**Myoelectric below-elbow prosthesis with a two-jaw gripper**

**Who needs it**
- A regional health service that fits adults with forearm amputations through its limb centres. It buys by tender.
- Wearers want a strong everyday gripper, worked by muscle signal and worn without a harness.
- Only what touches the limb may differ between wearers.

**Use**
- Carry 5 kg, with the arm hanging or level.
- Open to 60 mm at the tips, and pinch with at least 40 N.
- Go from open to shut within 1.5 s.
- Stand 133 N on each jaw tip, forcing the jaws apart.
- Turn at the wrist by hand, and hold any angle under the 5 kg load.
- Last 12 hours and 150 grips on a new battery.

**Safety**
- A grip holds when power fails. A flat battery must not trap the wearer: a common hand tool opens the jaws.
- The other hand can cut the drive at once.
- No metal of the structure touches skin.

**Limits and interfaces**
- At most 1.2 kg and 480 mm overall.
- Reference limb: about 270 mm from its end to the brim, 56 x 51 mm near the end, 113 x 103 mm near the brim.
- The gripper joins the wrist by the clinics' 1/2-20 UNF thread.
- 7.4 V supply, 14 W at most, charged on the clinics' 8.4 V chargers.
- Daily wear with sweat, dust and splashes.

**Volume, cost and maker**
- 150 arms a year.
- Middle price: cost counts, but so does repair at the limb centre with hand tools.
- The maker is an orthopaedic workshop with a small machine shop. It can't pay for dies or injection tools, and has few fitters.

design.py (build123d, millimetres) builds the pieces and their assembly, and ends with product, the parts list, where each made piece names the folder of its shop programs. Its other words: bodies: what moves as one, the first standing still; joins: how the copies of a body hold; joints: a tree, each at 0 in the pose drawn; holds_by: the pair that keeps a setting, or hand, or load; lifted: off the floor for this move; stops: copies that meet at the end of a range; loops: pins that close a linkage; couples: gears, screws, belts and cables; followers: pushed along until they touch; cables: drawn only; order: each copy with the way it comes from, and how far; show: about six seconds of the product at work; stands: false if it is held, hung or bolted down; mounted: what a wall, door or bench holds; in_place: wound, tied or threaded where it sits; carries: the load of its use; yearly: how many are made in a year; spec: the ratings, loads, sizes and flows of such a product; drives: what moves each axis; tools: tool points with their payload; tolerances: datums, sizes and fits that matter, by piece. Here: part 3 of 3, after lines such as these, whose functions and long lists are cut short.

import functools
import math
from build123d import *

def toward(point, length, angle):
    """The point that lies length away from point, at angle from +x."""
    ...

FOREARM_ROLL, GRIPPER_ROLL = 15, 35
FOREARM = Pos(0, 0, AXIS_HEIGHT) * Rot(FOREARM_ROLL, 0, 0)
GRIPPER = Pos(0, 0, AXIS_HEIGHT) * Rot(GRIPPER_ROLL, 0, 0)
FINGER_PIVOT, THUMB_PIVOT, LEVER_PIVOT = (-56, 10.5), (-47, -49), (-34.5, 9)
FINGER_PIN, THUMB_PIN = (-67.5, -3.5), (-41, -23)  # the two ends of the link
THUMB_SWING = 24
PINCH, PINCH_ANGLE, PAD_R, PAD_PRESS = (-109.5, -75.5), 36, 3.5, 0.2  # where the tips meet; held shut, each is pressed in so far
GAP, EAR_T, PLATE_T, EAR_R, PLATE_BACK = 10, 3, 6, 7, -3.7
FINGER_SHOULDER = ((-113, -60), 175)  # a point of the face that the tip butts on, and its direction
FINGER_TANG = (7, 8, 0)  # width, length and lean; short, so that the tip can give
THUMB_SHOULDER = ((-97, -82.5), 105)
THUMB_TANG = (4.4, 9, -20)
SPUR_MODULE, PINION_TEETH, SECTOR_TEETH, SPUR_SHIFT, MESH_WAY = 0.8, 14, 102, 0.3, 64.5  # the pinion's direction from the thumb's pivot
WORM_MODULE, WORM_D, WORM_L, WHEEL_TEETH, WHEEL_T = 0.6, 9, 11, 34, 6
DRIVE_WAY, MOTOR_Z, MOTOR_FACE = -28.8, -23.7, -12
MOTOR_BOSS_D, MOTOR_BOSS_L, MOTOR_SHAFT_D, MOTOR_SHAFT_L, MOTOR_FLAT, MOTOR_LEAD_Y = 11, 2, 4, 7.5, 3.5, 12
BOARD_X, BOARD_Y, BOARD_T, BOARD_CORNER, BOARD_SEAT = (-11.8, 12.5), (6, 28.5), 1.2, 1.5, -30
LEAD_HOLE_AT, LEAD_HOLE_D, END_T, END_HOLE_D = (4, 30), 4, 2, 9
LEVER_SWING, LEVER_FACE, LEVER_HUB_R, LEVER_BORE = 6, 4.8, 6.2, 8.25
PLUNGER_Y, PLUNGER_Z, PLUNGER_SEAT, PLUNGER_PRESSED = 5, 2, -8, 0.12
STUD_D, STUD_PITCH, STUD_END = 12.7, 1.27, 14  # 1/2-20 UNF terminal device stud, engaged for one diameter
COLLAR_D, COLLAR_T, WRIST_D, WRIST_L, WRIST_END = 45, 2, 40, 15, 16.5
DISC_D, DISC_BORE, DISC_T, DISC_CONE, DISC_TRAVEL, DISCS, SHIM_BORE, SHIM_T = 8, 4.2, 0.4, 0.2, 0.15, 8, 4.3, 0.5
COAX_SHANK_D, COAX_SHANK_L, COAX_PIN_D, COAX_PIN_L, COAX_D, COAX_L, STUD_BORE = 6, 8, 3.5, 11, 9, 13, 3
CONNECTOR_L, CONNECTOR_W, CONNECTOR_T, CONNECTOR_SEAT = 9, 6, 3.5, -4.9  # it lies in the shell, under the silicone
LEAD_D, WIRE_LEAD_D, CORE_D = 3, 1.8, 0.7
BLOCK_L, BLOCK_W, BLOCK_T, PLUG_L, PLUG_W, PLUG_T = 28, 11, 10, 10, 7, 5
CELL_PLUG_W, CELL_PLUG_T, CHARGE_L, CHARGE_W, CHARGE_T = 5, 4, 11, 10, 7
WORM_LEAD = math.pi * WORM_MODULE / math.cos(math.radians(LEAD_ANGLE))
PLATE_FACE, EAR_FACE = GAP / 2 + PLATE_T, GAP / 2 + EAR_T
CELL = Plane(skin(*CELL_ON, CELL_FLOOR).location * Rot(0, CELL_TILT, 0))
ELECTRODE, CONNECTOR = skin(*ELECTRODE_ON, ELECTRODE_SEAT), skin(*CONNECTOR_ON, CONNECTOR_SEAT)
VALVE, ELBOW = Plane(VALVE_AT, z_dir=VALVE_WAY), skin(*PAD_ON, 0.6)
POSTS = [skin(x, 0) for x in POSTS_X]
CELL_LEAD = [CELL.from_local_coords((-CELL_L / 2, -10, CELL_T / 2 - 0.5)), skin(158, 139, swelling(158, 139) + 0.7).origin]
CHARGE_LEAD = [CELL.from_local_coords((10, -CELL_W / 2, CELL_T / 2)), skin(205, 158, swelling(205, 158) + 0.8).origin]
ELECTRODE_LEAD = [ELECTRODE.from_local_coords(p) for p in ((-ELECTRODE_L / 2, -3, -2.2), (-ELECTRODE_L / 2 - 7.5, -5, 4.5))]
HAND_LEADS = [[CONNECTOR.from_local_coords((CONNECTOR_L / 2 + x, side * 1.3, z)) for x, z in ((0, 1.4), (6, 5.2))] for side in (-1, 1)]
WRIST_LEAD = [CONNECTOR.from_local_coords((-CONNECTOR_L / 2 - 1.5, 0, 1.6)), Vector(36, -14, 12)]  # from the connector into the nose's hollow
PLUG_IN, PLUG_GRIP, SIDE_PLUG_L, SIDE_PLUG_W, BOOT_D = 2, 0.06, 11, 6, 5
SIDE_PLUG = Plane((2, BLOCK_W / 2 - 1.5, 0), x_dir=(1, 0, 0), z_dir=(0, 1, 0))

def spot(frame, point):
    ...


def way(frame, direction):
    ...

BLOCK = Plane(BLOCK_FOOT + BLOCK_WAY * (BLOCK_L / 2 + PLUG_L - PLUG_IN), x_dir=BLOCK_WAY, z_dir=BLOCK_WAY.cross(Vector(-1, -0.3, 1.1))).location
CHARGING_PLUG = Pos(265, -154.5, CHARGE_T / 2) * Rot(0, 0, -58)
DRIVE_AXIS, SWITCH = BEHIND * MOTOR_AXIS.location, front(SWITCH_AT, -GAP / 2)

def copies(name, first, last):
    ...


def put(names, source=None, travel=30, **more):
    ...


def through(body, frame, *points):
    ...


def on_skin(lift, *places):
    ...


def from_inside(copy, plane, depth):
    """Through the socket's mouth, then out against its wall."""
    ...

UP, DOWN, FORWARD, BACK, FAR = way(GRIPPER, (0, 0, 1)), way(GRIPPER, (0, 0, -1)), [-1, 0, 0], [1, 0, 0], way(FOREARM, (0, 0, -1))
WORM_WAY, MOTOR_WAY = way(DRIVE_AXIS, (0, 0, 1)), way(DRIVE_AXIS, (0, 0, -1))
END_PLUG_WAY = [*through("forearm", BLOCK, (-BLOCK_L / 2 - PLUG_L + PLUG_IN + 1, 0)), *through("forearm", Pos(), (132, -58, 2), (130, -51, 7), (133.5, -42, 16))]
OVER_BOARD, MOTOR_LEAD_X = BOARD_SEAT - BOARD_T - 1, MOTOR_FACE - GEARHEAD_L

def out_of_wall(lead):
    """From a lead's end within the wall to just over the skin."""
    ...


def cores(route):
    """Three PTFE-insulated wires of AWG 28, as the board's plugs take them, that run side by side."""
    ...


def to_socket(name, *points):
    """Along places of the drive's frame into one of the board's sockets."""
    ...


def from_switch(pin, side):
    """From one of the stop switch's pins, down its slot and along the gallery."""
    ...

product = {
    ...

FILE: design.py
    "loops": [{"between": ["link", "finger"], "at": spot(GRIPPER, FINGER_PIN), "axis": UP}],
    "couples": [{"follows": "pinion", "drive": "thumb", "ratio": -SECTOR_TEETH / PINION_TEETH, "between": ["Pinion shaft-1", "Gear sector-1"]},
                {"follows": "worm", "drive": "pinion", "ratio": WHEEL_TEETH, "between": ["Worm-1", "Worm wheel-1"]}],
    # The worm passes 40 % of the motor's work and the spur stage 96 %. The controller counts the Hall pulses to slow before each end, and limits the current.
    "drives": [{"joint": "thumb", "by": ["Motor-1", "Motor shaft-1"], "rated": 9.5, "peak": 13.5, "speed": 20}],
    "followers": [{"joint": "detent", "between": ["Plunger ball-1", "Stop lever-1"], "toward": -1},
                  {"joint": "contact", "between": ["Switch button-1", "Stop lever-1"], "toward": -1}],
    "stops": [
        {"joint": "thumb", "at": 0, "between": ["Thumb tip-1", "Finger tip-1"]},
        {"joint": "thumb", "at": THUMB_SWING, "between": ["Thumb-1", "Stop pin-1"]},
        *[{"joint": "stop", "at": end, "between": ["Stop lever-1", "Front plate-1"]} for end in (0, -LEVER_SWING)],
    ],
    # Battery rail, 7.4 V and 1.82 A at most: protected battery, red two-core lead, switch block (on and off), red lead (plus) and blue lead (minus, signal),
    #   lead connector, coaxial socket and plug in the wrist, three wires through the stud to the controller's J1.
    # Motor rail, the same 7.4 V, held to 1.8 A by the controller: out of J4 to the stop switch and back, then the three-phase driver, J2, and three wires to the motor.
    # Logic rail, 3.3 V and 20 mA, from the controller's regulator: its processor, and by J3 and a five-core lead the motor's Hall sensors.
    # The electrode takes 1 mA from the switch block by its three-core lead, and its signal goes with the supply to J1: a slow, held contraction
    #   shuts the jaws, and a quick one opens them. The free three-core lead (plus, minus, thermistor) goes to an 8.4 V, 0.3 A charger.
    "cables": [
        {"d": WIRE_LEAD_D, "finish": "red plastic", "through": [
            *out_of_wall(CELL_LEAD), *on_skin(1.5, (152, 151), (154, 165)), *through("forearm", BLOCK, (BLOCK_L / 2 + PLUG_L - PLUG_IN, 0))]},
        {"d": LEAD_D, "finish": "#4a7096 plastic", "through": [
            *out_of_wall(CHARGE_LEAD), *on_skin(2.4, (205, 173), (205, 187)), *on_skin(3, (206, 202)),
            *through("forearm", Pos(), (210, -38, 6), (214, -54, 1.8), (220, -72, 1.6), (232, -98, 1.6)), *through("forearm", CHARGING_PLUG, (-CHARGE_L / 2, 0))]},
        {"d": LEAD_D, "finish": "#7f9cbc plastic", "through": [
            *through("forearm", BLOCK * SIDE_PLUG.location, (0, 0, 4), (0.5, 0, 8)),
            *on_skin(LEAD_D / 2 + 0.5, (140, 152), (141, 134), (142, 117), (144, 98), (148, 80), (155, 64), (164, 50), (189, 32), (210, 21), (222, 16)),
            *through("forearm", FOREARM, ELECTRODE_LEAD[1], (ELECTRODE_LEAD[0] + ELECTRODE_LEAD[1]) / 2, ELECTRODE_LEAD[0])]},
        {"d": WIRE_LEAD_D, "finish": "#a82830 plastic", "through": [
            *END_PLUG_WAY, *on_skin(1.2, (134, 200), (120, 200), (90, 196), (70, 186), (59, 168)), *out_of_wall(HAND_LEADS[0])[::-1]]},
        {"d": WIRE_LEAD_D, "finish": "#6c84a8 plastic", "through": [
            *END_PLUG_WAY, *on_skin(1.2, (137, 178), (134, 162), (124, 156), (100, 153), (85, 154), (62, 155)), *out_of_wall(HAND_LEADS[1])[::-1]]},
        *cores(through("forearm", FOREARM, CONNECTOR.from_local_coords((-CONNECTOR_L / 2, 0, 2)), *WRIST_LEAD, (37.5, -8, 10.5), (37, -2, 5), (33, 0, 0.5), (WRIST_L + COAX_L, 0, 0))),
        *cores([*through("gripper", GRIPPER, (STUD_END - COAX_SHANK_L, 0, 0), (0, 0, 0), (PLUNGER_SEAT, 0, 0), (-13, 1.5, -1.5)),
                *to_socket("wrist", (*LEAD_HOLE_AT, -GAP / 2 - 1), (*LEAD_HOLE_AT, -PLATE_FACE - 1), (*LEAD_HOLE_AT, -22), (2, 30.2, BOARD_SEAT))]),
        *cores(to_socket("phases", (MOTOR_LEAD_X, MOTOR_LEAD_Y, MOTOR_Z - 1.5), (-25, MOTOR_LEAD_Y, MOTOR_Z - 2.5), (-18, 10.5, BOARD_SEAT - 1.5))),
        {"d": 1.4, "finish": "grey plastic", "through": to_socket("halls", (MOTOR_LEAD_X, MOTOR_LEAD_Y, MOTOR_Z + 1.5), (-25, 13, MOTOR_Z + 0.5), (-17.5, 16.5, BOARD_SEAT - 0.5))},
        *[{"d": CORE_D, "finish": "red plastic", "through": from_switch(pin, side)} for pin, side in ((0, -0.5), (1, 0.5))],
    ],
    "order": [
        put("Socket shell-1"), put(copies("Nose nut", 1, 3), FORWARD), put("Lead connector-1", way(FOREARM, CONNECTOR.z_dir)),
        *[from_inside(copy, at, 12) for copy, at in zip(copies("Anchor", 1, 2), POSTS)],
        {"put": ["Socket-1"], "in_place": "poured"},
        put("Coaxial socket-1", FORWARD), from_inside("Electrode-1", ELECTRODE, 12), from_inside("Battery-1", CELL, 22), put("Elbow pad-1", way(FOREARM, ELBOW.z_dir)),
        {"group": "frame", "steps": [put("Wrist body-1"), put("Friction insert-1", BACK), put("Frame-1", BACK, 170)]},
        put("@frame", FORWARD, 200), put(copies("Nose screw", 1, 3), FORWARD),
        *[put(copy, way(FOREARM, at.z_dir)) for copy, at in zip(copies("Strut post", 1, 2), POSTS)],
        put("Valve body-1, Valve button-1", way(FOREARM, VALVE.z_dir)),
        {"group": "gripper", "steps": [
            put("Rear plate-1"), put("Stop pin-1, Rear bush-1", UP),
            {"group": "adapter", "steps": [put("Wrist adapter-1"), put("Coaxial plug-1", BACK), put(copies("Plate dowel", 1, 2), UP),
                                           put("Plunger body-1, Plunger ball-1", FORWARD)]},
            put("@adapter", UP, 45), put("Axle-2, Axle-3", UP), put("Plate screw-4, Plate screw-5, Plate screw-7, Plate screw-8", DOWN),
            put("Gear case-1", DOWN), put(copies("Case screw", 1, 3), UP),
            put("Stop switch-1, Switch button-1", UP), put(copies("Switch screw", 1, 2), UP), put(copies("Hub washer", 4, 6), UP),
            {"group": "jaws", "steps": [
                put("Thumb-1"), put("Bush-2, Link dowel-1, Sector dowel-1", DOWN),
                put("Thumb tip-1", way(GRIPPER, toward((0, 0), 1, THUMB_SHOULDER[1] + 90 + THUMB_TANG[2]))), put("Link-1", DOWN), put("Gear sector-1", DOWN),
                {"group": "finger", "steps": [
                    put("Finger-1"), put("Bush-1", UP), put("Finger tip-1", way(GRIPPER, toward((0, 0), 1, FINGER_SHOULDER[1] + 90 + FINGER_TANG[2])))]},
                put("@finger", way(GRIPPER, (-0.5, 1)), 110), put("Link pin-1", UP), put("Link nut-1", DOWN)]},
            put("@jaws", UP, 50, turn={"at": spot(GRIPPER, THUMB_PIVOT), "axis": UP, "angle": 20}),  # the sector's rim swings in under the adapter
            put("Axle-1", UP), put("Plate screw-6", DOWN),
            put("Pinion shaft-1", UP, 50), put("Stop lever-1", UP), put(copies("Hub washer", 1, 3), UP),
            {"group": "front", "steps": [put("Front plate-1"), put("Front bush-1", DOWN)]},
            put("@front", UP), put("Shaft cap-1", UP), put([*copies("Plate screw", 1, 3), *copies("Pivot screw", 1, 2)], UP),
            put("Worm wheel-1", DOWN), put("End washer-1", DOWN), put("End screw-1", DOWN),
            {"group": "worm", "steps": [put("Worm-1"), put("Inner ring-1, Outer ring-1", WORM_WAY)]},
            put("@worm", WORM_WAY, lead=-WORM_LEAD, at=spot(DRIVE_AXIS, (0, 0))),  # left-handed
            put("Motor-1, Motor shaft-1", MOTOR_WAY), put("End plate-1", DOWN), put(copies("Motor screw", 1, 3), WORM_WAY, 40),
            put("End washer-2", WORM_WAY), put("End screw-2", WORM_WAY),
            put("Controller-1", DOWN), put(copies("Small screw", 1, 2), DOWN), put("Drive cover-1", MOTOR_WAY, 70), put(copies("Small screw", 3, 4), DOWN),
            put("Key cap-1", WORM_WAY)]},
        put("@gripper", FORWARD, 40),
        {"group": "brake", "steps": [put("Friction plug-1"), *[put(copy, FAR) for copy in ("Spring washer-1", *copies("Disc spring", 1, DISCS))]]},
        put("@brake", FAR), put("Set screw-1", FAR), put("Charging plug-1", [0, 0, 1]),
        {"group": "switch", "steps": [put("Switch block-1"), put("Cell plug-1", way(BLOCK, (1, 0))), put("End plug-1", way(BLOCK, (-1, 0))), put("Side plug-1", way(BLOCK, (0, 1)))]},
        put("@switch", [0, -1, 0], 60),
    ],
    "show": [
        {"move": {"wrist": -GRIPPER_ROLL}, "seconds": 0.7}, {"move": {"thumb": THUMB_SWING}, "seconds": 1.3}, {"move": {"wrist": -180}, "seconds": 1.1},
        {"move": {"thumb": 0}, "seconds": 1.3}, {"move": {"stop": -LEVER_SWING}, "seconds": 0.3}, {"move": {"wrist": 0}, "seconds": 1.2}, {"move": {"stop": 0}, "seconds": 0.3},
    ],
    "tools": [{"on": "Thumb tip-1", "at": spot(GRIPPER, PINCH), "payload_kg": 5}],
    "carries": [{"on": ["Thumb-1"], "newtons": 50, "way": FORWARD},  # a bag, with the arm hanging
                {"on": ["Finger-1"], "newtons": 50}, {"on": ["Finger-1"], "newtons": 50, "way": way(FOREARM, (0, 1, 0))}],  # the same with the forearm level, and rolled strut down
    "stands": False,
    "mounted": ["Socket-1"],  # the wearer's limb holds it, by suction
    "tolerances": {"together": [["Thumb", "Gear sector"]]},
    "spec": {"grams": 1020,
             "volts": 7.4, "watts": 14,
             "mates": [["Wrist adapter-1", "1/2-20"]],
             "loads": [{"on": jaw, "newtons": 133, "way": way(GRIPPER, toward((0, 0), side, PINCH_ANGLE + 90)), "at": spot(GRIPPER, PINCH)}
                       for jaw, side in (("Finger-1", 1), ("Thumb-1", -1))]},
}
